A young company shapes sheet-metal panels in small numbers without dies. It needs its first machines working in pilot users' halls, and will build two a year while it learns from them. The product is an enclosed double-sided sheet forming cell: two robots press a clamped blank, one on each face.

Users load blanks by hand, watch the work and must be kept out while it moves. A failed drive must be exchangeable on site without taking a robot down. The halls are dry, with a crane hook at 6.5 m; loads pass over the cell. Two six-axis control cabinets, with safe position monitoring, are already chosen. They stand outside, supply 200 V motors and 24 V, and their cables arrive under the cell.

The maker fabricates and machines steel. Its flame-cutting table takes 2,000 × 1,400 mm and its crane lifts 2 t.

| Need | Target or limit |
|---|---|
| Blank | 640 mm square, 1 mm aluminium |
| Formed area | 500 mm square |
| Depth, up or down | 100 mm within the middle 400 mm square |
| Continuous force at each tool | 1 kN sideways together with 1 kN along the tool, over the formed area |
| Payload of each robot | 100 kg |
| Tool speed, any direction | 300 mm/s |
| Tool tilt at the centre | 10° |
| Repeatability at the tool | 0.2 mm |
| Tool flange | ISO 9409-1-125-6-M10 |
| Size, doors shut | 2.4 × 1.9 m, 3.4 m high |
| Mass | 4.5 t |
| Guard interlocks | ISO 14119 |
| Cost to build, without cabinets | $200,000 |

## Design

**What the sheet asks of the machine**

The hard case is 1 kN sideways at a tool tip while 1 kN acts along the tool. Everything between the two tips must hold that within a few hundredths of a millimetre, because repeatability is 0.2 mm in all. The 2 t crane means that a cell of about 4 t must go together in modules.

**Two tools that meet at one sheet**

1. **Six-strut robots.** A serial arm with 1 m of reach puts 1 kN × 1 m = 1,000 N m into one joint. To hold 0.1 mm there it needs 1,000 / 0.0001 = 10 million N m/rad, about ten times what I expect of a reducer in that class. A gantry is stiff, but tilt needs two more axes stacked on it. Six struts between a base and a platform give all six motions, suit a six-axis cabinet, and are loaded mainly along their length. All twelve struts share their parts, which serves the cost aim and needs one kind of spare.

2. **One robot stands, its twin hangs.** Four columns join the deck and the crown. Two rear columns would free the front, but 1 kN along a tool 600 mm ahead of them would move the crown ML²/2EI = 0.11 mm sideways.

3. **Columns 200 mm square, 8 mm wall.** With both ends held, 1 kN sideways moves the crown FL³/(12E × 4I) = 0.036 mm over 2,392 mm. Columns 120 mm square would give 0.18 mm, nearly the whole allowance. Concrete filling would add 0.78 t and use up the mass limit.

4. **A bolted crown.** Plate, sills, tubes and robot come to about 1.2 t, within the crane's limit. Four M20 screws hold it at each column, through a 58 mm spacer milled to suit, so that both robot seats lie parallel. An M36 rod through each column is drawn to 100 kN and keeps the joints shut.

5. **A deck in three plates.** In one piece it would be 1,780 × 1,500 mm, too large for the cutting table. The seams round the middle plate lie on the beams. Each robot seat is milled after welding and stress relief.

**A strut that is short and strong enough**

6. **Motor beside the screw.** The motor is 202 mm long. In line, with a coupling where the belt now runs, it would make each strut about 200 mm longer and the cell about 0.4 m taller, which uses up the whole height limit. A belt lets it lie beside the tube.

7. **Belt 1.5 to 1, screw lead 10 mm.**
   - Rated thrust is 3.2 N m × 1.5 × 2π × 0.9 / 0.01 m = 2.7 kN. Peak, at 9.6 N m, is 8.1 kN.
   - Speed is 3,000 / 60 × 10 / 1.5 = 333 mm/s.
   - The worst strut needs an estimated 2.1 kN with the tool on the axis. A ratio of 1 to 1 gives only 1.8 kN; 2 to 1 gives only 250 mm/s.

8. **The load path at 8.1 kN, the same for all twelve struts.**
   - Belt: 9.6 N m / 19.1 mm = 503 N, so it has steel cords and is 20 mm wide.
   - Ball screw: rated 20 kN. Taper bearings: 15.1 kN each. Swivel bearing: 8.36 kN, the closest of these. The thrust pair, two 7204 bearings, is still to be checked.
   - Spider: 4.07 kN × 19.6 mm on a 19 mm arm gives about 120 MPa at the hub. It is 42CrMo4.
   - Brake: 4.5 N m × 1.5 × 2π / 0.01 m holds 4.2 kN. Ball screws run back under load, so every motor has one.

9. **Stroke 430 mm.** Pivot to pivot, a strut runs from 704 to 1,134 mm. With the tip at the sheet the pivot planes stand 829 mm apart, so a level tool can back off at least 829 − 704 = 125 mm anywhere. The controller lets no strut lean more than 37° from square to base or platform. Level tools need about 35° at most, backed off by 125 mm in a corner of the formed area: atan((354 + 148) / 704). At 39° about one pin an ear would touch the other part's root, and at a lean of about 42° a fork's corner would touch the platform's rim.

**Holding the blank, and measuring the force**

10. **Window frame of 40 mm aluminium.** Its 115 mm side, taken as a simple beam over the 560 mm window, gives 0.095 mm under 1.1 kN. The brackets hold the frame further out, so it will sag more than that. How much must be worked out before release, and the sides made deeper if it spoils the repeatability. At 20 mm thick it would give eight times that. In steel it would weigh 192 kg instead of 66 kg. Four bars under sixteen toggle clamps grip 40 mm of each blank edge. Tapped rails let the frame move up or down by 100 mm.

11. **Load cell under each stylus.** The side force makes 1 kN × 196 mm = 196 N m at its middle; it is rated 400 N m. The stylus turns freely in a preloaded bearing pair.

**Keeping people out and the work in view**

12. **Clear guards, 8 mm.** Acrylic costs less and doesn't char under the laser, but a blow can break it into sharp pieces beside the user. Guards and doors are therefore polycarbonate, which is tougher. Neither can stop a platform, so the cabinets' position monitor must cut the drives first. Eight locks with two-channel sensors hold four doors. The deck is set back 210 mm between the columns, which brings the user nearer the blank.

**Making**

- Frame: S235 plate and sawn tube, welded. At two cells a year this needs no tooling beyond drilling jigs.
- Robot bases: sand-cast iron, milled on both sides. Platforms and drive housings: sand-cast A356, with draft. Milling the 75 mm deep, hollow platform from solid would turn most of the block into chips.
- Forks: milled 7075, both ears bored in line. Yokes: milled C45.
- Strut tubes: drawn S355, honed after their flange is welded on. Rods: C45, ground and hard-chromed. Piston, bush and key: bronze.
- Guards: routed, dried, bent hot and annealed.
- Bought: motors, ball screws, bearings, belts, bellows, load cells, clamps, locks, hinges, lamps, feet, tie rods and the step.
- Dress the cut plates' edges by hand before paint.

**Cables**

The cabinets' cables enter an outlet box through the deck. Each robot has a 20 mm power trunk and a 14 mm signal trunk to a junction box on its base. A 9 mm and a 6 mm lead then run in a loose loop to each motor. The upper trunks climb the left rear column.

**Assembly and service**

1. Build each strut. On each cross-joint pin, press in both bearings before either plug.
2. Fit six struts to a base on a stand, then the platform and tool.
3. Level the deck and bolt on the columns.
4. Bolt down the lower robot; fit posts, brackets, window frame and clamps.
5. Bolt the upper robot to the upturned crown, turn both over and lift them on.
6. Drop in the tie rods and tension them.
7. Fit mullions, lamps, cables and guards; calibrate.

For service, 20 mm holes in deck and crown let a key reach the yoke screws, so one strut comes out alone. Before a strut, motor or belt comes off, a brace that adjusts to any pose must be bolted between base and platform, since five held struts leave the platform free to swing or drop.

**Check against the brief**

- Blank and formed area: met; the window is 560 mm square.
- Depth: met with level tools: at least 125 mm of retreat, while 100 mm of advance takes a strut to √(929² + 431²) = 1,024 of its 1,134 mm at most. At the edge of the 500 mm square the lower tool reaches only about 65 mm up before its spindle cap meets the frame.
- Continuous force: missed beyond about 130 mm from the axis, where I estimate that the worst strut reaches its rated 2.7 kN. In the corners it needs about 4.0 kN, half of the 8.1 kN peak. With the 35 kg of platform and tool, these become about 100 mm and 4.3 kN. Adding a fifth for the struts' weight and my estimates, motors rated at least 4.3 × 1.2 / 2.7 × 3.2 = 6.1 N m at 3,000 rpm must replace these, with peak thrust still limited to 8.1 kN. A motor 100 mm square would touch the bellows, so belt and drive housing must change with it; whether the chosen cabinets can feed them must be checked. To be tested.
- Payload: to be tested. At rest in the centre it takes (100 + 35 kg) × 9.81 / (6 × 0.985) = 224 N a strut, without the struts' own weight or an offset load, which have to be added to the sum first.
- Speed: met at 333 mm/s with the tool's angle held, since no strut then changes length faster than the tool moves.
- Tilt: met; at 10° the struts are about 800 to 900 mm long, and lean at most about 15 + 10 = 25° of the 37° allowed.
- Repeatability: to be tested, window frame included.
- Tool flange: met in its pattern, six M10 on a 125 mm circle with an 80 mm pilot and a 10 mm dowel. The pilot's 6 mm depth is to be checked against the standard.
- Size: met, 2.08 × 1.64 m over the floor plates and 3.0 m high.
- Mass: met on estimates, 3.7 t overall and about 4.0 t by adding up the pieces, which leaves 0.5 t for the brace, bolt locks and larger motors. To be weighed.
- Interlocks: missed with these locks; their replacements are to be tested. Each door is held by two magnets of only 250 N. A user can pull that open, so bolt locks that hold until the robots stand still must replace them. Their seats, and tongues screwed to the doors, have to be worked out.
- Exchange of a drive on site: missed for want of the platform brace. Its range of length, its ends and their seats on base and platform have to be worked out. The model that follows has none of these three: bolt locks, brace and larger motors. It can't be released before all are settled.
- Cost: not costed. Shared struts and a welded frame serve it; larger motors and polycarbonate add to it. Parts and hours must be priced against the $200,000 before the first cell is built.

Other weak spots: the sheet lies 1.6 m above the floor, so shorter users need a step; a broad, non-slip one, 250 mm high, is to come with the cell, but isn't in the model yet. The doors' bottom edges are 290 mm up, so they swing over it. The doors of a pair must open in turn. The tie rods need about 5.8 m of free height when they go in, which the 6.5 m hook allows. Loads that pass over have 3.5 m between crown and hook, slings included; what a dropped one would do to the crown is still to be worked out.

design.py (build123d, millimetres) builds the pieces and their assembly, and ends with product, the parts list, where each made piece names the folder of its shop programs. Part 1 of 4:

FILE: design.py
"""Double-sided sheet forming cell: two six-strut robots work on the two faces of a clamped blank."""
import math

from build123d import *


# ---------------------------------------------------------------- screws and fits
PITCH = {4: 0.7, 5: 0.8, 6: 1, 8: 1.25, 10: 1.5, 12: 1.75, 16: 2, 20: 2.5, 24: 3}
CORE = {4: 3.3, 5: 4.2, 6: 5, 8: 6.8, 10: 8.5, 12: 10.2, 16: 14, 20: 17.5, 24: 21}
CLEAR = {4: 4.3, 5: 5.5, 6: 6.6, 8: 9, 10: 11, 12: 13.5, 16: 17.5, 20: 22}
HEAD = {4: 7, 5: 8.5, 6: 10, 8: 13, 10: 16, 12: 18, 16: 24, 20: 30}  # ISO 4762
KEY_AF = {4: 3, 5: 4, 6: 5, 8: 6, 10: 8, 12: 10, 16: 14, 20: 17}
COUNTERBORE = {5: 10, 6: 11, 8: 15, 10: 18, 12: 20}
SUNK_HEAD = 2.24  # ISO 10642 head, in diameters
LEAD_IN = 0.5
SLIP = 0.04  # comes off a spigot
PRESS = 0.03  # a press fit is reamed under size
IRON_PRESS = 0.02  # grey iron bears less
DRAFT = 1.5
DOWEL_D = 10
SHIM_T = 1  # picked at assembly, so that a cap squeezes its bearing's outer rings by 0.03
NIPPLE_D, NIPPLE_DEEP, NIPPLE_AF, NIPPLE_BODY, NIPPLE_HEAD = 6, 5.5, 7, 3, 6.5  # DIN 71412 A: thread, its length, hexagon, its height, bead
NIPPLE_SPOT, GREASE_WAY = (12, 1.5), 3

# ---------------------------------------------------------------- frame
DECK_Z, DECK_T, DECK_X, DECK_Y = 330, 50, 890, 750
DECK_SEAM = (775, 405)  # the seams round the middle plate lie on the side and cross beams
SEAT_D, SEAT_DEPTH, SEAT_TAP = 790, 2, 25  # each robot's seat is milled flat after its frame is welded and stress-relieved
SEAT_CLAMP = (410, 300)  # four holes hold the plate on the mill
RECESS_X, RECESS_Y, RECESS_MOUTH = 450, 540, 600
DECK_HOLE_D, LIFTING_HOLE = 80, (470, -90)
ACCESS_D = 20  # lets a key reach a yoke's screws, so that one strut comes out alone
BEAM_H, BEAM_WALL = 150, 10
BEAM_Z = DECK_Z - DECK_T - BEAM_H
CORNER_W, CORNER_AT = 220, (760, 620)
SIDE_BEAM_W, CROSS_BEAM_W, CROSS_BEAM_Y = 120, 100, 390
SIDE_BEAM_L = 2 * CORNER_AT[1] - CORNER_W
SIDE_BEAM_X = CORNER_AT[0] + 30
CROSS_BEAM_L = 2 * SIDE_BEAM_X - SIDE_BEAM_W
BRACE_W, BRACE_ANGLE, BRACE_RUN = 60, 37, 220  # its angle to y, and its run along y
BRACE_L = BRACE_RUN / math.cos(math.radians(BRACE_ANGLE))
SOLE_T, MID_SOLE = 30, (140, 80)
SOLE_Z = BEAM_Z - SOLE_T
FOOT_AT, FOOT_STUD = (835, 640), 24
FOOT_PAD, FOOT_PAD_T, FOOT_SCREWS = 160, 30, [(-58, 0), (58, 0)]
FOOT_PIVOT, FOOT_HEX = (30, 12), 16  # the stud turns in its pad, so that it levels while the pad stays bolted down
FLOOR_PLATE, FLOOR_PLATE_T, FLOOR_PLATE_SHIFT = 300, 15, (55, 30)
ANCHOR_D, ANCHOR_AT, ANCHOR = 18, 128, (16, 24, 30, 14)  # an anchor: shank, hexagon, flange, head's height

COLUMN_W, COLUMN_WALL, COLUMN_AT = 200, 8, (740, 600)
FLANGE_W, FLANGE_T, FLANGE_BOLT = 290, 20, 122
FLANGE_BOLTS = [(i * FLANGE_BOLT, j * FLANGE_BOLT) for i in (-1, 0, 1) for j in (-1, 0, 1) if i or j]
CROWN_Z, FRAME_H = 2870, 3000
SILL_W, SILL_T, SILL_X = 290, 50, 750
SPACER_W, SPACER_H, SPACER_BOLT = 180, 58, 42  # each is milled to suit its column, so that the two seats lie parallel
COLUMN_TOP = CROWN_Z - SILL_T - SPACER_H
COLUMN_L = COLUMN_TOP - DECK_Z - 2 * FLANGE_T
CROWN_X, CROWN_Y, CROWN_BEAM_W, CROWN_BEAM_WALL = 860, 730, 60, 6
CROWN_PLATE = (1240, 2 * (CROWN_Y - CROWN_BEAM_W), 40)
CROWN_EYES = (520, 600)  # threads for four eye bolts, by which the crown is lifted with its robot
TIE_D, TIE_HOLE, TIE_NUT = 36, 40, (55, 31)  # nut ISO 4032; each rod is drawn to 100 kN
TIE_PLATE, TIE_PLATE_SHIFT, TIE_WASHER = (100, 200, 20), 55, (66, 5)
TIE_Z = SOLE_Z - TIE_PLATE[2] - TIE_NUT[1] - 7
TIE_L = 2870

# ---------------------------------------------------------------- guards
GUARD_T, GUARD_BEND, GUARD_H, GUARD_Z = 8, 16, 2440, 1510
GUARD_GAP, DOOR_GAP = 3, 5  # half the gap between two panels, and between two doors
GUARD_SLEEVE = (12, 28, 4)  # keeps a screw from crushing the panel: its diameter, and its flange
BLOCK = (40, 130, 62)
GUARD_X, GUARD_Y = (c + COLUMN_W / 2 + BLOCK[2] for c in COLUMN_AT)  # inner faces
HINGE_X, HINGE_LEVELS = 595, (-1080, 0, 1080)
HINGE_H, HINGE_LEAF, HINGE_T, HINGE_R, HINGE_PIN = 150, 80, 8, 9, 8
HINGE_SCREW_X, HINGE_SCREW_Z, DOOR_SCREW_X = 67, 45, 35
HINGE_Y = GUARD_Y + GUARD_T + HINGE_R
SIDE_BLOCK_Y = 540
MULLION, MULLION_PLATE = (100, 40, 6), (70, 150, 10)  # it stands behind the seam of each side, and holds both panels' edges
MULLION_BOLT, MULLION_SCREW_Y, MULLION_LEVELS = (850, 63), 30, (-1080, -360, 360, 1080)
MULLION_Z = DECK_Z + MULLION_PLATE[2]
MULLION_L = CROWN_Z - SILL_T - MULLION_PLATE[2] - MULLION_Z
RIB_W, RIB_X = 70, 24  # a clear rib stiffens each door's meeting edge, and stands back from the other door's swing
DOOR_OPEN, DOOR_FLAT, DOOR_SLANT = 100, 72, 65
STRIKE, STRIKE_R = (220, 70, 4), 4
PULL, PULL_T, PULL_AT = (56, 26, 40), 4, (62, 870)
HEADER_W, HEADER_T, HEADER_BOLT = 40, 40, (123, 80)
LOCK, LOCK_X, LOCK_SCREW = (90, 30, 30), 110, 32  # one at the top and one at the bottom of each door
NOTICE, NOTICE_AT = (160, 225), (-800, 1545)
PLACARD, PLACARD_AT = (280, 220), (745, 1305)
SIGN_T, SIGN_R = 2, 3
LAMP, LAMP_X, LAMP_SCREW, GLAND = (110, 600, 70), 535, 320, (36, 30, 20)  # a gland: off the middle, height, length
OUTLET, OUTLET_AT, OUTLET_SCREW = (200, 200, 140), (-685, 280), 112
EARTH_AT, TERMINAL = (-490, 330), (15, 1, 5.6, 19)  # a ring terminal: ring, thickness, barrel, reach
TOOTHED_WASHER = (8.4, 15, 0.8)  # DIN 6798 A, drawn flat
CLEAT, CLEAT_X, CLEAT_LEVELS = (90, 44, 30), -775, (850, 1550, 2300)
CLIMBERS = {"doors": (6, 32), "upper power": (20, 10), "upper signal": (14, -14), "lamps": (6, -32)}  # a cable's diameter, and its place in the cleats
TRUNK_CLEAT, SILL_CLEAT, CLEAT_TAP = (30, 76, 32), (-650, 260), 20  # one on each robot's base, and one under the left sill
TIE_MOUNT, TIE_RISE, THIN_CABLE = (20, 20, 14), 8, 6

# ---------------------------------------------------------------- sheet fixture
TABLE, TABLE_Z, WINDOW, WINDOW_R = (1170, 790, 40), 1600, 560, 30
TABLE_BOLT = (545, 150)
BLANK, BLANK_T = 640, 1
BAR, BAR_SHIFT = (598, 55, 10), 20
STOP_PIN, STOP_PIN_AT, STOP_PIN_PLAY = (8, 24), (200, 325), 0.5  # two a side locate the blank and a bar: off the bar's middle, and off the window's
POST, POST_WALL, POST_X, POST_L = (100, 200), 8, 740, 1500
POST_FOOT, POST_BOLT = (180, 320, 20), (60, 130)
POST_HOLE_Y, POST_HOLE_PITCH, POST_HOLES = 55, 100, 5  # a part may be 140 deep either way, or 240 one way with the fixture moved by a hole
RAIL_W, RAIL_T, RAIL_END = 160, 25, 35  # it gives the bracket's screws their thread
BRACKET_W, BRACKET_H, BRACKET_REACH, BRACKET_T = 400, 350, 235, 20
GUSSET_T, GUSSET_Y = 15, 180
BRACKET_Z = TABLE_Z - TABLE[2] - BRACKET_T - BRACKET_H
BRACKET_BOLT_Z = (50, 50 + 2 * POST_HOLE_PITCH)
CLAMP_ROW = (-270, -90, 90, 270)
CLAMP_PIVOT, CLAMP_SCREW, CLAMP_OPEN, CLAMP_RISE = (55, 32), (60, 17), 85, 12
CLAMP_TAIL, CLAMP_HEEL = (20, 80), (30, -25)  # from the lever's pivot to the handle's, and to the link's: distance and angle
TOGGLE, PAST_CENTRE = 21, 1  # where the link meets the handle: along the line between those two pivots, and beyond it
CLAMP_PAD, PAD_SQUEEZE = (16, 6), 0.4

# ---------------------------------------------------------------- robot base and platform
PAIRS = (0, 120, 240)
BASE_PIVOT, TOP_PIVOT = (95, 275), (50, 175)  # half the spacing of a pair, and its radius
YOKE_TURN = 30  # each base yoke is turned so far, and tucks its motor in toward the next pair
BASE_WEB, BASE_H, BASE_SEAT = 20, 30, 20
BASE_LOBE, BASE_WAIST, BASE_BOSS = (176, 360), 215, 176
BASE_PAD, BASE_PAD_R, BASE_RIB, TOOLING_R = (316, 126), 288, 60, 200
BASE_BOLT, BASE_SPOT, BASE_DOWEL = (132, 332), (30, 2), (150, 45)  # a bolt beside each yoke, on a spot face; the dowels' radius and angle
LIFTING_R = 270  # three threads for eye bolts, of which one then takes the trunks' cleat
PLATFORM_LOBE, PLATFORM_R, PLATFORM_H, PLATFORM_WEB, PLATFORM_RIM = (105, 235), 45, 75, 24, 14
PLATFORM_SEAT, PLATFORM_PAD, PLATFORM_BOSS, PLATFORM_RIB = 20, 32, 164, 40
PLATFORM_NOTCH = (120, 22)
TOOL_PILOT, TOOL_PILOT_H, TOOL_BOLT_R = 80, 6, 62.5  # ISO 9409-1-125-6-M10
TOOL_X = -80  # where both tools stand
TIP_GAP = 1
BOX_D, BOX_H, BOX_WALL, BOX_LID, BOX_FLANGE, BOX_SCREW_R = 236, 80, 6, 10, 266, 126  # junction box
POWER_D, POWER_PLUG, POWER_R, POWER_ANGLE = 20, 28, 98, 43  # a socket's thread, its plug, and its place; all plugs stand 15 apart or more
SIGNAL_D, SIGNAL_PLUG, SIGNAL_R, SIGNAL_ANGLE = 16, 22, 55, 38
TRUNKS = {"power": (36, 52, 85, 30), "signal": (25, 36, 0, 66)}  # a socket's thread, its plug, how far it stands off the middle, and its elbow's height
TRUNK_SIDE = {"power": 22, "signal": -22}  # its place in a trunk cleat
BATTERY, BATTERY_AT, BATTERY_SCREW, BATTERY_LEAD = (60, 36, 24), (0, -88), 36, 6
BOX_EARTH = (30, 26)
BOARD, BOARD_R, BOARD_AT, BOARD_HOLE, BOARD_RISE = (110, 56, 1.6), 3, (0, -10), (49, 22), 40  # it feeds the six encoders
BOARD_PLUGS = [(-30, -19), (0, -19), (30, -19), (30, 19), (0, 19), (-30, 19)]
BOARD_TRUNK, BOARD_BATTERY, BOARD_PLUG_H = (0, 0), (-45, 0), 7

# ---------------------------------------------------------------- cross joints
# Each pin turns in two taper roller bearings, face to face. Two plugs preload them with 1 kN, so the joint has neither play nor end float
TAPER, TAPER_RINGS, TAPER_TRACK = (15, 35, 11.75), (11, 10), (13.6, 15.9)  # 30202; the widths of its inner and outer ring; its outer track's radii
EAR_BORE, JOURNAL_D = TAPER[1] - 0.02, TAPER[0] + 0.01  # N7 and k6
PIVOT_THREAD, PIVOT_PLUG_T, PIVOT_TAP = (36, 1.5), 5.5, 7.8
PLUG_ROOM, SPANNER_HOLE = (28, 1), (4, 2.5, 11)  # the holes for a pin spanner: diameter, depth, radius
EAR_R, EAR_T, FORK_GAP, REACH = 22, TAPER_RINGS[1] + PIVOT_PLUG_T, 51, 43  # REACH: from the pins to the fork's root
FORK_W = FORK_GAP + 2 * EAR_T
BEARING_BACK, SEAL_T = FORK_W / 2 - PIVOT_PLUG_T, 0.3
SPIDER_HUB, SPIDER_ARM, SPIDER_END, SPIDER_WAY = 20, 19, 33.5, 4
SPIDER_SHOULDER = BEARING_BACK - TAPER[2] - SEAL_T
SPIDER_TILT, SPIDER_TILT_AT = 29, (17, -26)  # it is tilted into a fork, one journal first, before the bearings go in
YOKE_W, YOKE_T, YOKE_R, YOKE_SCREW, YOKE_SUNK, YOKE_LEAD_IN = 60, 13, 8, 17, 11, 1.5
YOKE_H = REACH + YOKE_T

# ---------------------------------------------------------------- strut, heights from the base pivot
STROKE, LEAD = 430, 10
BELT_PITCH, BELT_TEETH, BELT_W, SCREW_TEETH, MOTOR_TEETH = 5, 70, 20, 36, 24  # AT5 with steel cords, which bears the motor's peak of 500 N
BELT_BACK, BELT_LAND, TOOTH_H, TOOTH_W = 0.9, 0.6, 1, 3.2
SCREW_PR, MOTOR_PR = (n * BELT_PITCH / (2 * math.pi) for n in (SCREW_TEETH, MOTOR_TEETH))
BELT_SLACK = BELT_PITCH * BELT_TEETH - math.pi * (SCREW_PR + MOTOR_PR)
MOTOR_X = round((BELT_SLACK + math.sqrt(BELT_SLACK ** 2 - 8 * (SCREW_PR - MOTOR_PR) ** 2)) / 4, 2)
COVER_T, CASE_R, CASE_END, CASE_CORNER = 12, 53, 50, 14
CASE_Z, CASE_H, HUB_H, HUB_R = REACH + COVER_T, 41, 63, 50
POCKET_R, POCKET_H = (33, 24), 30
COVER_SCREWS = [(x, s * y) for x, y in ((-31, 31), (31, 38)) for s in (-1, 1)]
FORK_DOWEL, FORK_DOWELS = (6, 20), [(-42, 0), (42, 44)]
FORK_SLOT_L = 7  # the first dowel locates the fork; the second clocks it, in a slot that points at the first
LID_T, LID_GAP, LID_SCREW_Y, LID_TAP, LID_HOLE = 3, 0.5, 42, 12, 16.5
BELT_SET = 1  # how far the motor slides each way; the belt's tension is set by its note
PULLEY_Z, PULLEY_W = CASE_Z + 6, BELT_W + 2  # the belt passes under the screw's end
SCREW_HUB, MOTOR_HUB, NUT_ROOM = 38, 26, (40, 7)  # the lock nut is sunk in the screw's pulley
PAIR, SUPPORT_RING = (20, 47, 28), (20, 28, 2)  # two angular contact bearings 7204 back to back, and a ring DIN 988
PAIR_PROUD, PAIR_SHOULDER = 2, 41
FOOT_Z = CASE_Z + HUB_H
PAIR_Z = FOOT_Z + PAIR_PROUD - PAIR[2]
LOCK_NUT = (20, 1, 32, 6)  # KM4: thread, pitch, diameter, height
SCREW_KEY, MOTOR_KEY, KEY_SUNK = (6, 6, 20), (5, 5, 20), 0.6  # DIN 6885
GUIDE_KEY, GUIDE_SUNK = (6, 9.7, 20), 2.25
MOTOR_W, MOTOR_PILOT, MOTOR_BOLT_R, MOTOR_SHAFT, MOTOR_SHAFT_L = 90, (80, 3), 50, 14, 35
MOTOR_FLANGE, MOTOR_L, BRAKE_L, ENCODER = 12, 120, 40, (78, 42)
MOTOR_HOLE, ELBOW_H = 46, 28
MOTOR_BOLT, MOTOR_BOLT_HEAD = (6, 50), (10, 6.6, 14.2)  # DIN 6921: hexagon, height, flange
MOTOR_PLUG, ENCODER_PLUG = (13, 69, 95), (9, 50, 176)  # an elbow plug: its radius, its reach and its height
RETAINER = (42, 2)
FOOT_T, FOOT_SOCKET, FOOT_SCREW_R = 6, (76, 28), 43.5
TUBE_D, TUBE_BORE = 70, 60
TUBE_Z = FOOT_Z + FOOT_T
BUFFER_T, BUFFER_GRIP = 5, 1
SCREW_D, SCREW_L = 25, 490
BALL_NUT, NUT_FLATS, ROD_THREAD = (40, 40), (36, 6), (36, 2)  # the nut is held by its flats while the rod is drawn to 150 N m
NOSE_L, NOSE_TIP = 16, (33, 8)  # a set screw in the rod bears on the nose's plain tip
PISTON_LIP, PISTON_PLAY = 4, 0.08
PISTON_Z = TUBE_Z + BUFFER_T
NUT_Z = PISTON_Z - NUT_FLATS[1]
GREASE_Z, GREASE_GROOVE = PISTON_Z + 16, (6, 1)  # with the strut drawn in, the nipple on the tube's foot feeds the piston and the ball nut
ROD_D, ROD_BORE, ROD_L, ROD_TAP = 44.5, 34, 469, 26  # ground from 45 mm tube to 1 3/4 inch
ROD_Z, ROD_SCREW_Z = NUT_Z + BALL_NUT[1] + PISTON_LIP, NOSE_L + NOSE_TIP[1] / 2
GUIDE_Z, GUIDE_L, GUIDE_CAP = ROD_Z + BUFFER_T + STROKE, 25, 6
GUIDE_SCREWS, GUIDE_SCREW_SUNK = (45, 135, 225, 315), 0.6
GUIDE_COUNTERSINK = 5 * SUNK_HEAD + 2 * GUIDE_SCREW_SUNK
GUIDE_GROOVE, GREASE_ANGLE = (3.15, 1), 180  # it takes grease to rod and key, from a hole under the bellows
TUBE_L = GUIDE_Z + GUIDE_L - TUBE_Z
WIPER, WIPER_GRIP = (54, 5), 0.4
VENT_D, VENT_Z = 4, GUIDE_Z - 4  # the tube breathes into the bellows
PISTON_NECK, PISTON_VENTS, PISTON_VENT_R = (58, 9), (45, 135, 225, 315), 24.5  # air passes the piston inside its grease groove, and leaves by its neck
ROD_VENT_Z = ROD_TAP + 10  # the rod's bore breathes through the keyway's floor, clear of bush and wiper
ROD_END_THREAD, ROD_END_FLANGE, ROD_END_SEAT, ROD_END_NECK = 22, 3, 4, 39
SWIVEL, SWIVEL_TRACK, SWIVEL_SHOULDER = (30, 55, 10), (42.1, 2.7), 48  # a preloaded crossed roller bearing; its rollers' circle and half their diagonal
SHAFT_NUT = (30, 1.5, 45, 7)  # KM6, on the swivel and on the tool's spindle
SWIVEL_Z = ROD_Z + ROD_L + ROD_END_SEAT
SLEEVE_D, SLEEVE_BORE, SLEEVE_L, SLEEVE_HEAD = 80, 73, 165, 12
SLEEVE_TOP = SWIVEL_Z + SWIVEL[2] - PAIR_PROUD
FORK_T, FORK_SCREW_R, FORK_SCREW_ANGLE = 13, 33.5, 33
SHORTEST = SLEEVE_TOP + FORK_T + REACH
BELLOWS_L, BELLOWS_D, BELLOWS_WALL, BELLOWS_FOLDS, CUFF = 370, 102, 1.5, 36, 20
CUFF_SEAT, BEAD, CUFF_STRETCH = SLEEVE_D - 2 * BELLOWS_WALL, (78, 2), 0.4  # a bead at the sleeve's end keeps the cuff on
BAND_W, BAND_T, BAND_BITE = 12, 0.8, 0.3
LEAD_D, LEAD_TIE = 5, (5, 1.2)  # the load cell's lead, and its ties' width and thickness
MOTOR_TORQUE, MOTOR_PEAK, MOTOR_RPM, EFFICIENCY = 3.2, 9.6, 3000, 0.9

# ---------------------------------------------------------------- tool stack, heights from the platform's face
RISER_D, RISER_H, RISER_LUG, RISER_CORNER, RISER_BLEND = 200, 62, (250, 60, 70), 3, 10
RISER_SEAT, RISER_DOWEL_ANGLE, RISER_TURN = 20, 30, 45
CELL_D, CELL_H, CELL_BOLT_R, CELL_SEAT = 148, 45, 64, 20
SPINDLE_D, SPINDLE_H, SPINDLE_BOLT_R = 90, 43, 38
SPINDLE_PAIR, SPINDLE_SHOULDER = (30, 62, 32), 55  # 7206 pair
SPINDLE_Z = RISER_H + CELL_H
SPINDLE_PAIR_Z = SPINDLE_Z + SPINDLE_H + PAIR_PROUD - SPINDLE_PAIR[2]
CAP_H, CAP_CONE, CAP_SEAT = 35, 12, 12
HOLDER_D, HOLDER_TOP, GRIP, SET_SCREW_DOWN = 50, 245, 50, 22
WELDON = (12, 2)  # the flat for the set screw: its length and depth
SHANK_D, NECK_D, NECK_BLEND, BALL_D, TOOL_L = 25, 12, 3, 20, 290

LOW = (Align.CENTER, Align.CENTER, Align.MIN)
HIGH = (Align.CENTER, Align.CENTER, Align.MAX)


# ================================================================ sketches and features that many pieces share
def polar(radius, angle):
    return radius * math.cos(math.radians(angle)), radius * math.sin(math.radians(angle))


def turn(point, angle):
    c, s = polar(1, angle)
    return point[0] * c - point[1] * s, point[0] * s + point[1] * c


def ring_of(radius, count, start=0):
    return [polar(radius, start + 360 * k / count) for k in range(count)]


def corners(x, y):
    return [(x, y), (-x, y), (-x, -y), (x, -y)]


def broken(points):
    """A closed outline in which each point (a, b, c) is replaced by a chamfer c."""
    out = []
    for k, p in enumerate(points):
        if len(p) == 2:
            out.append(p)
            continue
        for q in (points[k - 1], points[(k + 1) % len(points)]):
            share = p[2] / math.dist(p[:2], q[:2])
            out.append((p[0] + (q[0] - p[0]) * share, p[1] + (q[1] - p[1]) * share))
    return out


def half_section(points):
    """The section of a round piece, from (radius, height) points."""
    with BuildSketch(Plane.XZ) as section:
        Polygon(*broken(points), align=None)
    return section.sketch


def outline(points, plane=Plane.XY):
    """A flat outline; a point (x, y, r) is rounded."""
    with BuildSketch() as flat:
        Polygon(*[p[:2] for p in points], align=None)
        for p in points:
            if len(p) == 3:
                fillet(flat.vertices().sort_by_distance((p[0], p[1], 0))[0], p[2])
    face = flat.face()
    return plane * (face if face.normal_at().Z > 0 else -face)


def rounded(width, depth, radius, centre=(0, 0), angle=0):
    return [(*turn((centre[0] + x, centre[1] + y), angle), radius) for x, y in corners(width / 2, depth / 2)]


def three_times(points):
    return [(*turn(p[:2], a), *p[2:]) for a in PAIRS for p in points]


def yoke_screws(seats):
    """A seat is a yoke's centre, and the angle along which its pin runs."""
    return [(c[0] + u, c[1] + v) for c, angle in seats for u, v in ring_of(YOKE_SCREW, 2, angle)]


def on_face(points, z, up=1):
    """Places on a level face that looks up or down."""
    return [Pos(x, y, z) * Rot(0 if up > 0 else 180, 0, 0) for x, y in points]


def radial(radius, angle, z):
    """A place on a round face, looking outward."""
    return Rot(0, 0, angle) * Pos(radius, 0, z) * Rot(0, 90, 0)


def sink(places, d, depth):
    with Locations(*places):
        Cylinder(d / 2, depth, align=HIGH, mode=Mode.SUBTRACT)


def drill_depth(size, depth):
    return depth + 2 * PITCH[size]


def tap(places, size, depth):
    """Blind threads, with the tap drill's hole below them."""
    sink(places, size, depth)
    sink(places, CORE[size], drill_depth(size, depth))


def countersink(places, d, across):
    with Locations(*[place * Pos(0, 0, 1) for place in places]):
        Cone(d / 2 - 1, across / 2 + 1, (across - d) / 2 + 2, align=HIGH, mode=Mode.SUBTRACT)


def lead_in(places, d):
    countersink(places, d, d + 2 * LEAD_IN)


def tube_section(width, depth, wall):
    with BuildSketch() as section:
        RectangleRounded(width, depth, 2 * wall)
        RectangleRounded(width - 2 * wall, depth - 2 * wall, wall, mode=Mode.SUBTRACT)
    return section.sketch


def ring_section(bore, outside, height, edge=LEAD_IN):
    return [(bore / 2, 0, edge), (outside / 2, 0, edge), (outside / 2, height, edge), (bore / 2, height, edge)]


# ================================================================ frame
COLUMNS = corners(*COLUMN_AT)
BASE_BOLTS = three_times([(s * BASE_BOLT[0], -BASE_BOLT[1]) for s in (-1, 1)])
BASE_DOWELS = ring_of(BASE_DOWEL[0], 2, BASE_DOWEL[1])
BASE_SEATS = [(turn((s * BASE_PIVOT[0], -BASE_PIVOT[1]), a), a + s * YOKE_TURN) for a in PAIRS for s in (-1, 1)]
LOCK_Y = -RECESS_Y + LOCK[1] / 2
LOCK_TAPS, LOCK_TAP = [(s * LOCK_X + u * LOCK_SCREW, LOCK_Y) for s in (-1, 1) for u in (-1, 1)], 13
OUTLET_SCREWS = [(OUTLET_AT[0] + s * OUTLET_SCREW, OUTLET_AT[1]) for s in (-1, 1)]
POST_BOLTS = [(s * POST_X + u, v) for s in (-1, 1) for u, v in corners(*POST_BOLT)]
DECK_CUTS = [LIFTING_HOLE, turn(LIFTING_HOLE, 180), OUTLET_AT]
DECK_TAPS = {20: [(x + u, y + v) for x, y in COLUMNS for u, v in FLANGE_BOLTS], 16: POST_BOLTS,
             8: [*OUTLET_SCREWS, EARTH_AT, *corners(*MULLION_BOLT)], 5: [(x, s * y) for x, y in LOCK_TAPS for s in (-1, 1)]}
DECK_TAP_DEPTH = {20: 34, 16: 29, 8: 20, 5: LOCK_TAP}
DOWEL_DEPTH = 22
FRONT, MIDDLE, REAR = -1, 0, 1


def deck_outline(side):
    x, y = DECK_SEAM
    half = [(RECESS_X, side * RECESS_Y), (RECESS_MOUTH, side * DECK_Y), (DECK_X, side * DECK_Y), (DECK_X, 0), (x, 0), (x, side * y, 5)]
    return rounded(2 * x, 2 * y, 8) if side == MIDDLE else [(-p[0], *p[1:]) for p in half[::-1]] + half


def within(side, points):
    return [(x, y) for x, y in points if side == (MIDDLE if abs(x) < DECK_SEAM[0] and abs(y) < DECK_SEAM[1] else math.copysign(1, y))]


def robot_seat(thickness):
    """A robot's seat in a plate whose face is at z = 0."""
    sink(on_face([(0, 0)], 0), SEAT_D, SEAT_DEPTH)
    sink(on_face(corners(*SEAT_CLAMP), 0), CLEAR[6], thickness)
    sink(on_face(yoke_screws(BASE_SEATS), 0), ACCESS_D, thickness)
    sink(on_face(BASE_DOWELS, -SEAT_DEPTH), DOWEL_D, DOWEL_DEPTH)
    tap(on_face(BASE_BOLTS, -SEAT_DEPTH), 16, SEAT_TAP)


def deck_plate(side):
    # the deck is three plates, welded to the beams under their seams: one plate is too large for the cutting table and the mill
    with BuildPart() as deck:
        extrude(outline(deck_outline(side)), DECK_T, dir=(0, 0, -1))
        for size, points in DECK_TAPS.items():
            if within(side, points):
                tap(on_face(within(side, points), 0), size, DECK_TAP_DEPTH[size])
        if side == MIDDLE:
            sink(on_face(DECK_CUTS, 0), DECK_HOLE_D, DECK_T)
            robot_seat(DECK_T)
        else:
            sink(on_face(within(side, COLUMNS), 0), TIE_HOLE, DECK_T)
    return deck.part


def make_front_deck():
    return deck_plate(FRONT)


def make_middle_deck():
    return deck_plate(MIDDLE)


def make_rear_deck():
    return deck_plate(REAR)


# each tube: width, depth, wall, length, and the mitres at its two ends
TUBES = {"corner box": (CORNER_W, CORNER_W, BEAM_WALL, BEAM_H, 0, 0),
         "side beam": (SIDE_BEAM_W, BEAM_H, BEAM_WALL, SIDE_BEAM_L, 0, 0),
         "cross beam": (CROSS_BEAM_W, BEAM_H, BEAM_WALL, CROSS_BEAM_L, 0, 0),
         "brace": (BRACE_W, BEAM_H, BEAM_WALL, BRACE_L, BRACE_ANGLE - 90, BRACE_ANGLE),
         "column": (COLUMN_W, COLUMN_W, COLUMN_WALL, COLUMN_L, 0, 0),
         "crown beam": (CROWN_BEAM_W, FRAME_H - CROWN_Z, CROWN_BEAM_WALL, 2 * CROWN_X - CROWN_BEAM_W, -45, 45),
         "crown side beam": (CROWN_BEAM_W, FRAME_H - CROWN_Z, CROWN_BEAM_WALL, 2 * CROWN_Y - CROWN_BEAM_W, -45, 45),
         "post": (*POST, POST_WALL, POST_L, 0, 0),
         "mullion": (*MULLION, MULLION_L, 0, 0)}


def sawn_tube(name):
    width, depth, wall, length, start, end = TUBES[name]
    with BuildPart() as tube:
        extrude(Pos(0, 0, -width) * tube_section(width, depth, wall), length + 2 * width)
        split(bisect_by=Plane((0, 0, 0), z_dir=(-math.tan(math.radians(start)), 0, 1)), keep=Keep.TOP)
        split(bisect_by=Plane((0, 0, length), z_dir=(-math.tan(math.radians(end)), 0, 1)), keep=Keep.BOTTOM)
    return tube.part


def make_corner_box():
    return sawn_tube("corner box")


def make_side_beam():
    return sawn_tube("side beam")


def make_cross_beam():
    return sawn_tube("cross beam")


def make_brace():
    return sawn_tube("brace")


def make_column():
    return sawn_tube("column")


def make_crown_beam():
    return sawn_tube("crown beam")


def make_crown_side_beam():
    return sawn_tube("crown side beam")


SOLE_OUTLINE = rounded(CORNER_W + 16, CORNER_W + 16, 20)
SOLE_TIE = (COLUMN_AT[0] - CORNER_AT[0], COLUMN_AT[1] - CORNER_AT[1])
SOLE_FOOT = (FOOT_AT[0] - CORNER_AT[0], FOOT_AT[1] - CORNER_AT[1])


def make_corner_sole():
    with BuildPart() as sole:
        extrude(outline(SOLE_OUTLINE), SOLE_T)
        sink(on_face([SOLE_TIE], SOLE_T), TIE_HOLE, SOLE_T)
        sink(on_face([SOLE_FOOT], SOLE_T), FOOT_STUD, SOLE_T)
    return sole.part


MID_SOLE_OUTLINE = rounded(*MID_SOLE, 10)


def make_middle_sole():
    with BuildPart() as sole:
        extrude(outline(MID_SOLE_OUTLINE), SOLE_T)
        Hole(FOOT_STUD / 2)
    return sole.part


def floor_outline(shift):
    return rounded(FLOOR_PLATE, FLOOR_PLATE, 6, shift)


def anchors(shift):
    return [(shift[0] + x, shift[1] + y) for x, y in corners(ANCHOR_AT, ANCHOR_AT)]


def floor_plate(shift):
    with BuildPart() as plate:
        extrude(outline(floor_outline(shift)), FLOOR_PLATE_T)
        sink(on_face(anchors(shift), FLOOR_PLATE_T), ANCHOR_D, FLOOR_PLATE_T)
        sink(on_face(FOOT_SCREWS, FLOOR_PLATE_T), 12, FLOOR_PLATE_T)
    return plate.part


def make_corner_floor_plate():
    return floor_plate(FLOOR_PLATE_SHIFT)


def make_middle_floor_plate():
    return floor_plate((0, 0))


def hexagon_head(across, flange, height):
    """A hexagon head with a flange, which bears on z = 0."""
    with BuildPart() as head:
        with BuildSketch():
            RegularPolygon(across / 2, 6, major_radius=False)
        extrude(amount=height)
        revolve(half_section([(0, 0), (flange / 2, 0), (flange / 2, height / 6), (0.45 * across, height / 3), (0, height / 3)]), Axis.Z)
    return head.part


def make_floor_anchor():
    with BuildPart() as anchor:  # its thread in the concrete is left out
        add(hexagon_head(*ANCHOR[1:]))
        Cylinder(ANCHOR[0] / 2, FLOOR_PLATE_T, align=HIGH)
    return anchor.part


FOOT_STUD_TOP = BEAM_Z - FLOOR_PLATE_T - 2


def make_levelling_foot():
    with BuildPart() as foot:
        extrude(outline(rounded(FOOT_PAD, FOOT_PAD, 14)), FOOT_PAD_T)
        chamfer(foot.edges().group_by(Axis.Z)[-1], 6)
        sink(on_face([(0, 0)], FOOT_PAD_T), FOOT_PIVOT[0] + 0.2, FOOT_PIVOT[1] - 1)
        sink(on_face(FOOT_SCREWS, FOOT_PAD_T), CLEAR[12], FOOT_PAD_T)
        sink(on_face(FOOT_SCREWS, FOOT_PAD_T), COUNTERBORE[12] + 4, 8)
    return foot.part


def make_levelling_stud():
    with BuildPart() as stud:
        with BuildSketch(Plane.XY.offset(FOOT_PAD_T + 1)):
            RegularPolygon(0.75 * FOOT_STUD, 6, major_radius=False)
        extrude(amount=FOOT_HEX - 1)
        with Locations((0, 0, FOOT_PAD_T + 1)):
            Cylinder(FOOT_PIVOT[0] / 2, FOOT_PIVOT[1], align=HIGH)
            Cylinder(FOOT_STUD / 2, FOOT_STUD_TOP - FOOT_PAD_T - 1, align=LOW)
    return stud.part


def hex_nut(d, across, height):
    with BuildPart() as nut:
        with BuildSketch():
            RegularPolygon(across / 2, 6, major_radius=False)
        extrude(amount=height)
        Hole(d / 2)
    return nut.part


def make_foot_nut():
    return hex_nut(FOOT_STUD, 1.5 * FOOT_STUD, FOOT_STUD / 2)  # ISO 4035


FLANGE_OUTLINE = rounded(FLANGE_W, FLANGE_W, 12)
SPACER_OUTLINE, SPACER_BOLTS = rounded(SPACER_W, SPACER_W, 8), corners(SPACER_BOLT, SPACER_BOLT)


def make_column_foot():
    with BuildPart() as plate:
        extrude(outline(FLANGE_OUTLINE), FLANGE_T)
        Hole(TIE_HOLE / 2)
        sink(on_face(FLANGE_BOLTS, FLANGE_T), CLEAR[20], FLANGE_T)
    return plate.part


def make_column_head():
    with BuildPart() as plate:
        extrude(outline(FLANGE_OUTLINE), FLANGE_T)
        Hole(TIE_HOLE / 2)
        sink(on_face(SPACER_BOLTS, FLANGE_T), 20, FLANGE_T)
        sink(on_face(corners(*HEADER_BOLT), FLANGE_T), 12, FLANGE_T)
    return plate.part


def make_crown_spacer():
    with BuildPart() as spacer:
        extrude(outline(SPACER_OUTLINE), SPACER_H)
        Hole(TIE_HOLE / 2)
        sink(on_face(SPACER_BOLTS, SPACER_H), CLEAR[20], SPACER_H)
    return spacer.part


SILL_OUTLINE = rounded(SILL_W, 2 * DECK_Y, 8, (SILL_X - COLUMN_AT[0], 0))
SILL_TIES = [(0, -COLUMN_AT[1]), (0, COLUMN_AT[1])]
SILL_BOLTS = [(x, y + v) for _, y in SILL_TIES for x, v in SPACER_BOLTS]
SILL_TAPS = {8: [(MULLION_BOLT[0] - COLUMN_AT[0], s * MULLION_BOLT[1]) for s in (-1, 1)], 10: [(-SILL_CLEAT[0] - COLUMN_AT[0], -SILL_CLEAT[1])]}


def make_crown_sill():
    with BuildPart() as sill:
        extrude(outline(SILL_OUTLINE), SILL_T)
        sink(on_face(SILL_TIES, SILL_T), TIE_HOLE, SILL_T)
        sink(on_face(SILL_BOLTS, SILL_T), CLEAR[20], SILL_T)
        for size, points in SILL_TAPS.items():
            tap(on_face(points, 0, -1), size, CLEAT_TAP)
    return sill.part


CROWN_OUTLINE = corners(CROWN_PLATE[0] / 2, CROWN_PLATE[1] / 2)
LAMP_SCREWS = corners(LAMP_X, LAMP_SCREW)


def make_crown_plate():
    # drawn with the robot's seat on top, at z = 0
    with BuildPart() as plate:
        extrude(outline(CROWN_OUTLINE), CROWN_PLATE[2], dir=(0, 0, -1))
        robot_seat(CROWN_PLATE[2])
        tap(on_face(LAMP_SCREWS, 0), 8, DECK_TAP_DEPTH[8])
        tap(on_face(corners(*CROWN_EYES), -CROWN_PLATE[2], -1), 20, SEAT_TAP)
    return plate.part


def make_tie_rod():
    with BuildPart() as rod:
        revolve(half_section([(0, 0), (TIE_D / 2, 0, 2), (TIE_D / 2, TIE_L, 2), (0, TIE_L)]), Axis.Z)
    return rod.part


def make_tie_nut():
    return hex_nut(TIE_D, *TIE_NUT)


def plain_ring(bore, outside, height, edge=LEAD_IN):
    with BuildPart() as ring:
        revolve(half_section(ring_section(bore, outside, height, edge)), Axis.Z)
    return ring.part


def make_tie_washer():
    return plain_ring(TIE_D + 1, *TIE_WASHER)  # ISO 7089


TIE_PLATE_OUTLINE = rounded(*TIE_PLATE[:2], 10, (0, TIE_PLATE_SHIFT))


def make_tie_plate():
    with BuildPart() as plate:
        extrude(outline(TIE_PLATE_OUTLINE), TIE_PLATE[2])
        Hole((TIE_D + 1) / 2)
    return plate.part


# ================================================================ guards, drawn for the front right corner, z = 0 at half height
def bent_section(path, thickness, radius):
    """The section of a bent panel, from the line of its middle."""
    with BuildSketch() as section:
        with BuildLine():
            FilletPolyline(*path, radius=radius + thickness / 2)
        trace(line_width=thickness)
    return section.sketch


MID_X, MID_Y = GUARD_X + GUARD_T / 2, -GUARD_Y - GUARD_T / 2
GUARD_PATH = [(HINGE_X + GUARD_GAP, MID_Y), (MID_X, MID_Y), (MID_X, -GUARD_GAP)]
DOOR_Y = -RECESS_Y - STRIKE[2] - GUARD_T / 2
DOOR_KNEE = HINGE_X - DOOR_FLAT
DOOR_PATH = [(HINGE_X - GUARD_GAP, MID_Y), (DOOR_KNEE, MID_Y),
             (DOOR_KNEE - (DOOR_Y - MID_Y) / math.tan(math.radians(DOOR_SLANT)), DOOR_Y), (DOOR_GAP, DOOR_Y)]
SCREW_LEVELS = [level + s * HINGE_SCREW_Z for level in HINGE_LEVELS for s in (-1, 1)]
SIDE_SCREWS = [(-SIDE_BLOCK_Y, z) for z in SCREW_LEVELS] + [(-MULLION_SCREW_Y, z) for z in MULLION_LEVELS]
GUARD_HOLE = GUARD_SLEEVE[0] + 4  # leaves room for the welded frame's error, and for the panel to grow


def facing_front(x, y, z):
    return Pos(x, y, z) * Rot(90, 0, 0)


def make_corner_guard():
    with BuildPart() as guard:
        extrude(bent_section(GUARD_PATH, GUARD_T, GUARD_BEND), GUARD_H / 2, both=True)
        sink([facing_front(HINGE_X + HINGE_SCREW_X, -GUARD_Y - GUARD_T, z) for z in SCREW_LEVELS], GUARD_HOLE, GUARD_T)
        sink([Pos(0, y) * radial(GUARD_X + GUARD_T, 0, z) for y, z in SIDE_SCREWS], GUARD_HOLE, GUARD_T)
    return guard.part


def make_door():
    with BuildPart() as door:
        extrude(bent_section(DOOR_PATH, GUARD_T, GUARD_BEND), GUARD_H / 2, both=True)
        sink([facing_front(HINGE_X - DOOR_SCREW_X, -GUARD_Y - GUARD_T, z) for z in SCREW_LEVELS], GUARD_HOLE, GUARD_T)
    return door.part


RIB_OUTLINE = corners(RIB_W / 2, GUARD_H / 2)


def make_door_rib():
    with BuildPart() as rib:
        extrude(outline(RIB_OUTLINE), GUARD_T)
    return rib.part


MULLION_TAPS = [(s * MULLION_SCREW_Y, -MULLION[1] / 2, GUARD_Z + z - MULLION_Z) for z in MULLION_LEVELS for s in (-1, 1)]
MULLION_OUTLINE = rounded(*MULLION_PLATE[:2], 5, (GUARD_X - MULLION_PLATE[0] / 2 - MULLION_BOLT[0], 0))
MULLION_HOLES = [(0, s * MULLION_BOLT[1]) for s in (-1, 1)]


def make_mullion():
    with BuildPart() as mullion:  # sawn to the height between deck and sill, as the frame stands
        add(sawn_tube("mullion"))
        sink([facing_front(*at) for at in MULLION_TAPS], 8, MULLION[2])
    return mullion.part


def make_mullion_plate():
    with BuildPart() as plate:
        extrude(outline(MULLION_OUTLINE), MULLION_PLATE[2])
        sink(on_face(MULLION_HOLES, MULLION_PLATE[2]), CLEAR[8], MULLION_PLATE[2])
    return plate.part


def make_guard_sleeve():
    d, flange, height = GUARD_SLEEVE
    with BuildPart() as sleeve:
        revolve(half_section([(4.2, -GUARD_T), (d / 2, -GUARD_T, LEAD_IN), (d / 2, 0), (flange / 2, 0), (flange / 2, height, 1), (4.2, height)]), Axis.Z)
    return sleeve.part


def make_hinge_spacer():
    return plain_ring(8.4, GUARD_SLEEVE[0], GUARD_T, 0.2)


BLOCK_HOLES, BLOCK_TAP = [(0, -HINGE_SCREW_Z), (0, HINGE_SCREW_Z)], 20


def make_guard_block():
    with BuildPart() as block:
        Box(*BLOCK, align=HIGH)
        tap(on_face(BLOCK_HOLES, 0), 8, BLOCK_TAP)
    return block.part


LEAF_FACE = HINGE_R - HINGE_T  # from the hinge's axis to the leaves' outer face


def make_hinge_leaf():
    # the fixed leaf, with the pin and a heel that stops the door
    heel = [turn((-r, LEAF_FACE), DOOR_OPEN) for r in (HINGE_R + 1, 2.4 * HINGE_R)]
    with BuildPart() as leaf:
        extrude(outline([(0, LEAF_FACE), (HINGE_LEAF, LEAF_FACE), (HINGE_LEAF, HINGE_R), (0, HINGE_R)]), HINGE_H / 2, both=True)
        Cylinder(HINGE_R, HINGE_H)
        extrude(outline([*heel, (2.4 * HINGE_R, LEAF_FACE), (HINGE_R + 1, LEAF_FACE)]), HINGE_H / 8, both=True)
        Cylinder(HINGE_R + 0.5, HINGE_H / 2 + 0.2, mode=Mode.SUBTRACT)
        Cylinder(HINGE_PIN / 2, HINGE_H)
        sink([facing_front(HINGE_SCREW_X, LEAF_FACE, z) for _, z in BLOCK_HOLES], CLEAR[8], HINGE_T)
    return leaf.part


def make_hinge_wing():
    with BuildPart() as wing:
        extrude(outline([(0, LEAF_FACE), (0, HINGE_R), (-DOOR_FLAT + 10, HINGE_R), (-DOOR_FLAT + 10, LEAF_FACE)]), HINGE_H / 2, both=True)
        Cylinder(HINGE_R + 0.5, HINGE_H, mode=Mode.SUBTRACT)
        extrude(outline([(0, LEAF_FACE), (0, HINGE_R), (-2 * HINGE_R, HINGE_R), (-2 * HINGE_R, LEAF_FACE)]), HINGE_H / 4, both=True)
        Cylinder(HINGE_R, HINGE_H / 2)
        Hole(HINGE_PIN / 2 + 0.05)
        sink([facing_front(-DOOR_SCREW_X, LEAF_FACE, s * HINGE_SCREW_Z) for s in (-1, 1)], 8, HINGE_T)
    return wing.part


def flat_plate(width, depth, thickness, radius):
    with BuildPart() as plate:
        extrude(outline(rounded(width, depth, radius)), thickness)
    return plate.part


def make_strike_plate():
    return flat_plate(*STRIKE, STRIKE_R)


def make_door_pull():
    width, reach, height = PULL
    with BuildPart() as pull:
        path = [(width / 2, -PULL_T / 2), ((PULL_T - width) / 2, -PULL_T / 2), ((PULL_T - width) / 2, PULL_T / 2 - reach), (width / 4, PULL_T / 2 - reach)]
        extrude(bent_section(path, PULL_T, PULL_T), height / 2, both=True)
    return pull.part


def make_notice_plate():
    return flat_plate(*NOTICE, SIGN_T, SIGN_R)


def make_placard():
    return flat_plate(*PLACARD, SIGN_T, SIGN_R)


HEADER_END = (COLUMN_AT[0] - COLUMN_W / 2 - 1, COLUMN_AT[1] + HEADER_BOLT[1])
SLANT = (RECESS_MOUTH - RECESS_X) / (DECK_Y - RECESS_Y)  # of the deck's edge, which the header follows
HEADER_RIGHT = [(RECESS_X + HEADER_W / 2, -RECESS_Y + HEADER_W),
                (RECESS_X + HEADER_W / 2 + SLANT * (HEADER_END[1] - RECESS_Y + HEADER_W / 2), -HEADER_END[1] + HEADER_W / 2),
                (HEADER_END[0], -HEADER_END[1] + HEADER_W / 2), (HEADER_END[0], -HEADER_END[1] - HEADER_W / 2),
                (RECESS_X + SLANT * (HEADER_END[1] - RECESS_Y + HEADER_W / 2), -HEADER_END[1] - HEADER_W / 2), (RECESS_X, -RECESS_Y)]
HEADER_OUTLINE = HEADER_RIGHT + [(-x, y) for x, y in HEADER_RIGHT[::-1]]
HEADER_HOLES = [(s * (COLUMN_AT[0] - HEADER_BOLT[0]), -HEADER_END[1]) for s in (-1, 1)]


def make_door_header():
    with BuildPart() as header:
        extrude(outline(HEADER_OUTLINE), HEADER_T)
        sink(on_face(HEADER_HOLES, 0, -1), CLEAR[12], HEADER_T)
        tap(on_face(LOCK_TAPS, 0, -1), 5, LOCK_TAP)
    return header.part


def make_door_lock():
    with BuildPart() as lock:  # its magnet holds the strike plate, and its sensor sees it
        Box(*LOCK, align=HIGH)
        chamfer(lock.edges().group_by(Axis.Z)[0], 2)
        sink(on_face([(-LOCK_SCREW, 0), (LOCK_SCREW, 0)], 0), CLEAR[5], LOCK[2])
    return lock.part


def make_earth_terminal():
    ring, thickness, barrel, reach = TERMINAL
    with BuildPart() as terminal:
        Cylinder(ring / 2, thickness, align=LOW)
        Box(reach, 0.85 * barrel, thickness, align=(Align.MIN, Align.CENTER, Align.MIN))
        with Locations(radial(reach, 0, barrel / 2 + 0.1)):
            Cylinder(barrel / 2, 6, align=HIGH)
        Hole(4.2)
    return terminal.part


LUG_T = 4


def make_lamp():
    with BuildPart() as lamp:
        Box(*LAMP, align=LOW)
        fillet(lamp.edges().group_by(Axis.Z)[-1], 28)
        Box(40, 2 * LAMP_SCREW + 24, LUG_T, align=LOW)
        sink(on_face([(0, -LAMP_SCREW), (0, LAMP_SCREW)], LUG_T), CLEAR[8], LUG_T)
        with Locations(*[facing_front(s * GLAND[0], -LAMP[1] / 2, GLAND[1]) for s in (-1, 1)]):
            Cylinder(8, GLAND[2], align=LOW)
    return lamp.part


OUTLET_SOCKETS = {"lower power": (60, -70), "lower signal": (60, -22), "upper power": (24, 72), "upper signal": (-24, 72),
                  "lamps": (-72, 72), "doors": (72, 72), "sills": (60, 26)}
PLUG_H = 45

def make_outlet_box():
    # where the cabinets' cables plug in, from below through the deck
    with BuildPart() as box:
        extrude(outline(rounded(*OUTLET[:2], 10)), OUTLET[2])
        with Locations((0, 0, LUG_T)):
            Box(*(v - 2 * LUG_T for v in OUTLET), align=LOW, mode=Mode.SUBTRACT)
        sink(on_face([(0, 0)], LUG_T), DECK_HOLE_D, LUG_T)
        Box(2 * OUTLET_SCREW + 24, 40, LUG_T, align=LOW)
        sink(on_face([(-OUTLET_SCREW, 0), (OUTLET_SCREW, 0)], LUG_T), CLEAR[8], LUG_T)
        with Locations(*on_face(OUTLET_SOCKETS.values(), OUTLET[2])):
            Cylinder(16, PLUG_H, align=LOW)
    return box.part


def make_cable_cleat():
    with BuildPart() as cleat:
        Box(*CLEAT)
        chamfer(cleat.edges().filter_by(Axis.Z).group_by(Axis.Y)[0], 6)
        for d, x in CLIMBERS.values():
            sink(on_face([(x, 0)], CLEAT[2] / 2), d + 0.4, CLEAT[2])
    return cleat.part


def make_trunk_cleat():
    with BuildPart() as cleat:  # its two halves are drawn as one
        Box(*TRUNK_CLEAT, align=LOW)
        chamfer(cleat.edges().filter_by(Axis.X).group_by(Axis.Z)[-1], 4)
        Hole(CLEAR[10] / 2)
        for kind, y in TRUNK_SIDE.items():
            sink([Pos(0, y) * radial(TRUNK_CLEAT[0] / 2, 0, TRUNK_CLEAT[2] / 2)], CLIMBERS[f"upper {kind}"][0] + 0.4, TRUNK_CLEAT[0])
    return cleat.part


def make_tie_mount():
    with BuildPart() as mount:  # with its tie, drawn as one
        Box(*TIE_MOUNT[:2], 2, align=LOW)
        Box(LEAD_TIE[0], THIN_CABLE + 5, TIE_MOUNT[2], align=LOW)
        sink([radial(TIE_MOUNT[0] / 2, 0, TIE_RISE)], THIN_CABLE + 0.4, TIE_MOUNT[0])
    return mount.part


# ================================================================ sheet fixture
POST_FACE = POST_X - POST[0] / 2 - RAIL_T
RAIL_TAPS = [(s * POST_HOLE_Y, (k - POST_HOLES // 2) * POST_HOLE_PITCH) for k in range(POST_HOLES) for s in (-1, 1)]
RAIL_OUTLINE = rounded(RAIL_W, (POST_HOLES - 1) * POST_HOLE_PITCH + 2 * RAIL_END, 10)
RAIL_Z = BRACKET_Z + sum(BRACKET_BOLT_Z) / 2


def make_post():
    return sawn_tube("post")


def make_post_rail():
    with BuildPart() as rail:
        extrude(outline(RAIL_OUTLINE), RAIL_T)
        sink(on_face(RAIL_TAPS, RAIL_T), 16, RAIL_T)
    return rail.part


POST_FOOT_OUTLINE = rounded(*POST_FOOT[:2], 12)


def make_post_foot():
    with BuildPart() as plate:
        extrude(outline(POST_FOOT_OUTLINE), POST_FOOT[2])
        sink(on_face(corners(*POST_BOLT), POST_FOOT[2]), CLEAR[16], POST_FOOT[2])
    return plate.part


POST_CAP = (POST[0] - POST_WALL, POST[1] - POST_WALL, POST_WALL, 1.5 * POST_WALL)


def make_post_cap():
    return flat_plate(*POST_CAP)


BACK_OUTLINE = [(-BRACKET_W / 2, 0, 15), (BRACKET_W / 2, 0, 15), (BRACKET_W / 2, BRACKET_H), (-BRACKET_W / 2, BRACKET_H)]
BACK_HOLES = [(s * POST_HOLE_Y, z) for z in BRACKET_BOLT_Z for s in (-1, 1)]
SHELF_OUTLINE = [(0, -BRACKET_W / 2), (BRACKET_REACH, -BRACKET_W / 2, 15), (BRACKET_REACH, BRACKET_W / 2, 15), (0, BRACKET_W / 2)]
SHELF_TAPS = [(POST_FACE - TABLE_BOLT[0], s * TABLE_BOLT[1]) for s in (-1, 1)]
GUSSET_OUTLINE = [(0, 0), (0, 20 - BRACKET_H), (45, 20 - BRACKET_H), (75, -230), (BRACKET_REACH - 30, -25), (BRACKET_REACH - 30, 0)]


def make_bracket_back():
    with BuildPart() as plate:
        extrude(outline(BACK_OUTLINE), BRACKET_T)
        sink(on_face(BACK_HOLES, BRACKET_T), CLEAR[16], BRACKET_T)
    return plate.part


def make_bracket_shelf():
    with BuildPart() as plate:
        extrude(outline(SHELF_OUTLINE), BRACKET_T)
        sink(on_face(SHELF_TAPS, BRACKET_T), 12, BRACKET_T)
    return plate.part


def make_bracket_gusset():
    with BuildPart() as plate:
        extrude(outline(GUSSET_OUTLINE), GUSSET_T)
    return plate.part


CLAMP_R = (BLANK + WINDOW) / 4
CLAMPS = [(angle, y) for angle in range(0, 360, 90) for y in CLAMP_ROW]
CLAMP_TAPS, CLAMP_TAP = [turn((CLAMP_R + CLAMP_SCREW[0], y + s * CLAMP_SCREW[1]), a) for a, y in CLAMPS for s in (-1, 1)], 15
STOP_PINS = [turn((BAR_SHIFT + s * STOP_PIN_AT[0], -STOP_PIN_AT[1]), a) for a in range(0, 360, 90) for s in (-1, 1)]
BAR_Y = (WINDOW + BAR[1]) / 2
BAR_HOLES = [(s * STOP_PIN_AT[0], BAR_Y - STOP_PIN_AT[1]) for s in (-1, 1)]
TABLE_OUTLINE, WINDOW_OUTLINE, TABLE_SUNK = rounded(*TABLE[:2], 12), rounded(WINDOW, WINDOW, WINDOW_R), 13


def make_window_frame():
    with BuildPart() as table:
        extrude(outline(TABLE_OUTLINE), TABLE[2], dir=(0, 0, -1))
        extrude(outline(WINDOW_OUTLINE), TABLE[2], dir=(0, 0, -1), mode=Mode.SUBTRACT)
        sink(on_face(corners(*TABLE_BOLT), 0), CLEAR[12], TABLE[2])
        sink(on_face(corners(*TABLE_BOLT), 0), COUNTERBORE[12], TABLE_SUNK)
        tap(on_face(CLAMP_TAPS, 0), 6, CLAMP_TAP)
        sink(on_face(STOP_PINS, 0), STOP_PIN[0] - PRESS, STOP_PIN[1] / 2)
    return table.part


def make_clamp_bar():
    with BuildPart() as bar:
        Box(*BAR, align=LOW)
        sink(on_face(BAR_HOLES, BAR[2]), STOP_PIN[0] + STOP_PIN_PLAY, BAR[2])
    return bar.part


def make_blank():
    return flat_plate(BLANK, BLANK, BLANK_T, 2)


# The toggle clamp points outward along x from its pad. Its handle and link straighten under the lever's tail and stop just past centre,
# where the squeezed pad keeps them. Its pivots are points (x, z).
LEVER_W, LEVER_H, CLAMP_PIN, CLAMP_EYE, CHEEK_T, CLAMP_PLAY, HANDLE_L, GRIP_L = 6, 14, 5, 11, 2.5, 0.1, 135, 75
CHEEK_Y = LEVER_W / 2 + CLAMP_PLAY
HANDLE_Y = CHEEK_Y + CHEEK_T + CLAMP_PLAY
PAD_Z = BLANK_T + BAR[2] - PAD_SQUEEZE


def away(start, distance, angle):
    return tuple(a + b for a, b in zip(start, polar(distance, angle)))


def bearing_of(start, end):
    return math.degrees(math.atan2(end[1] - start[1], end[0] - start[0]))


TAIL_PIN, HEEL_PIN = away(CLAMP_PIVOT, *CLAMP_TAIL), away(CLAMP_PIVOT, *CLAMP_HEEL)
TOGGLE_PIN = away(away(TAIL_PIN, TOGGLE, bearing_of(TAIL_PIN, HEEL_PIN)), PAST_CENTRE, bearing_of(TAIL_PIN, HEEL_PIN) - 90)
OPEN_TAIL = away(CLAMP_PIVOT, CLAMP_TAIL[0], CLAMP_TAIL[1] - CLAMP_OPEN)


def handle_swing():
    """How far the handle turns on the lever until the clamp is open."""
    arm, link, span = math.dist(TAIL_PIN, TOGGLE_PIN), math.dist(HEEL_PIN, TOGGLE_PIN), math.dist(OPEN_TAIL, HEEL_PIN)
    knee = math.degrees(math.acos((arm ** 2 + span ** 2 - link ** 2) / (2 * arm * span)))
    return round(bearing_of(OPEN_TAIL, HEEL_PIN) + knee - bearing_of(TAIL_PIN, TOGGLE_PIN) + CLAMP_OPEN, 2)


def clamp_pivot(at):
    return Pos(at[0], 0, at[1])


def strap(start, end):
    """A flat bar with round ends, from pivot to pivot."""
    with BuildSketch() as bar:
        with Locations(((start[0] + end[0]) / 2, (start[1] + end[1]) / 2)):
            SlotCenterToCenter(math.dist(start, end), CLAMP_EYE, rotation=bearing_of(start, end))
    return bar.sketch


def clamp_pins(pivots, length, play=0):
    with Locations(*[clamp_pivot(at) * Rot(90, 0, 0) for at in pivots]):
        Cylinder((CLAMP_PIN + play) / 2, length, mode=Mode.SUBTRACT if play else Mode.ADD)


def both_sides(y):
    return [Plane.XZ.offset(side * (y + CHEEK_T / 2)) for side in (-1, 1)]


HANDLE_PLACE = clamp_pivot(TOGGLE_PIN) * Rot(0, -CLAMP_RISE, 0)
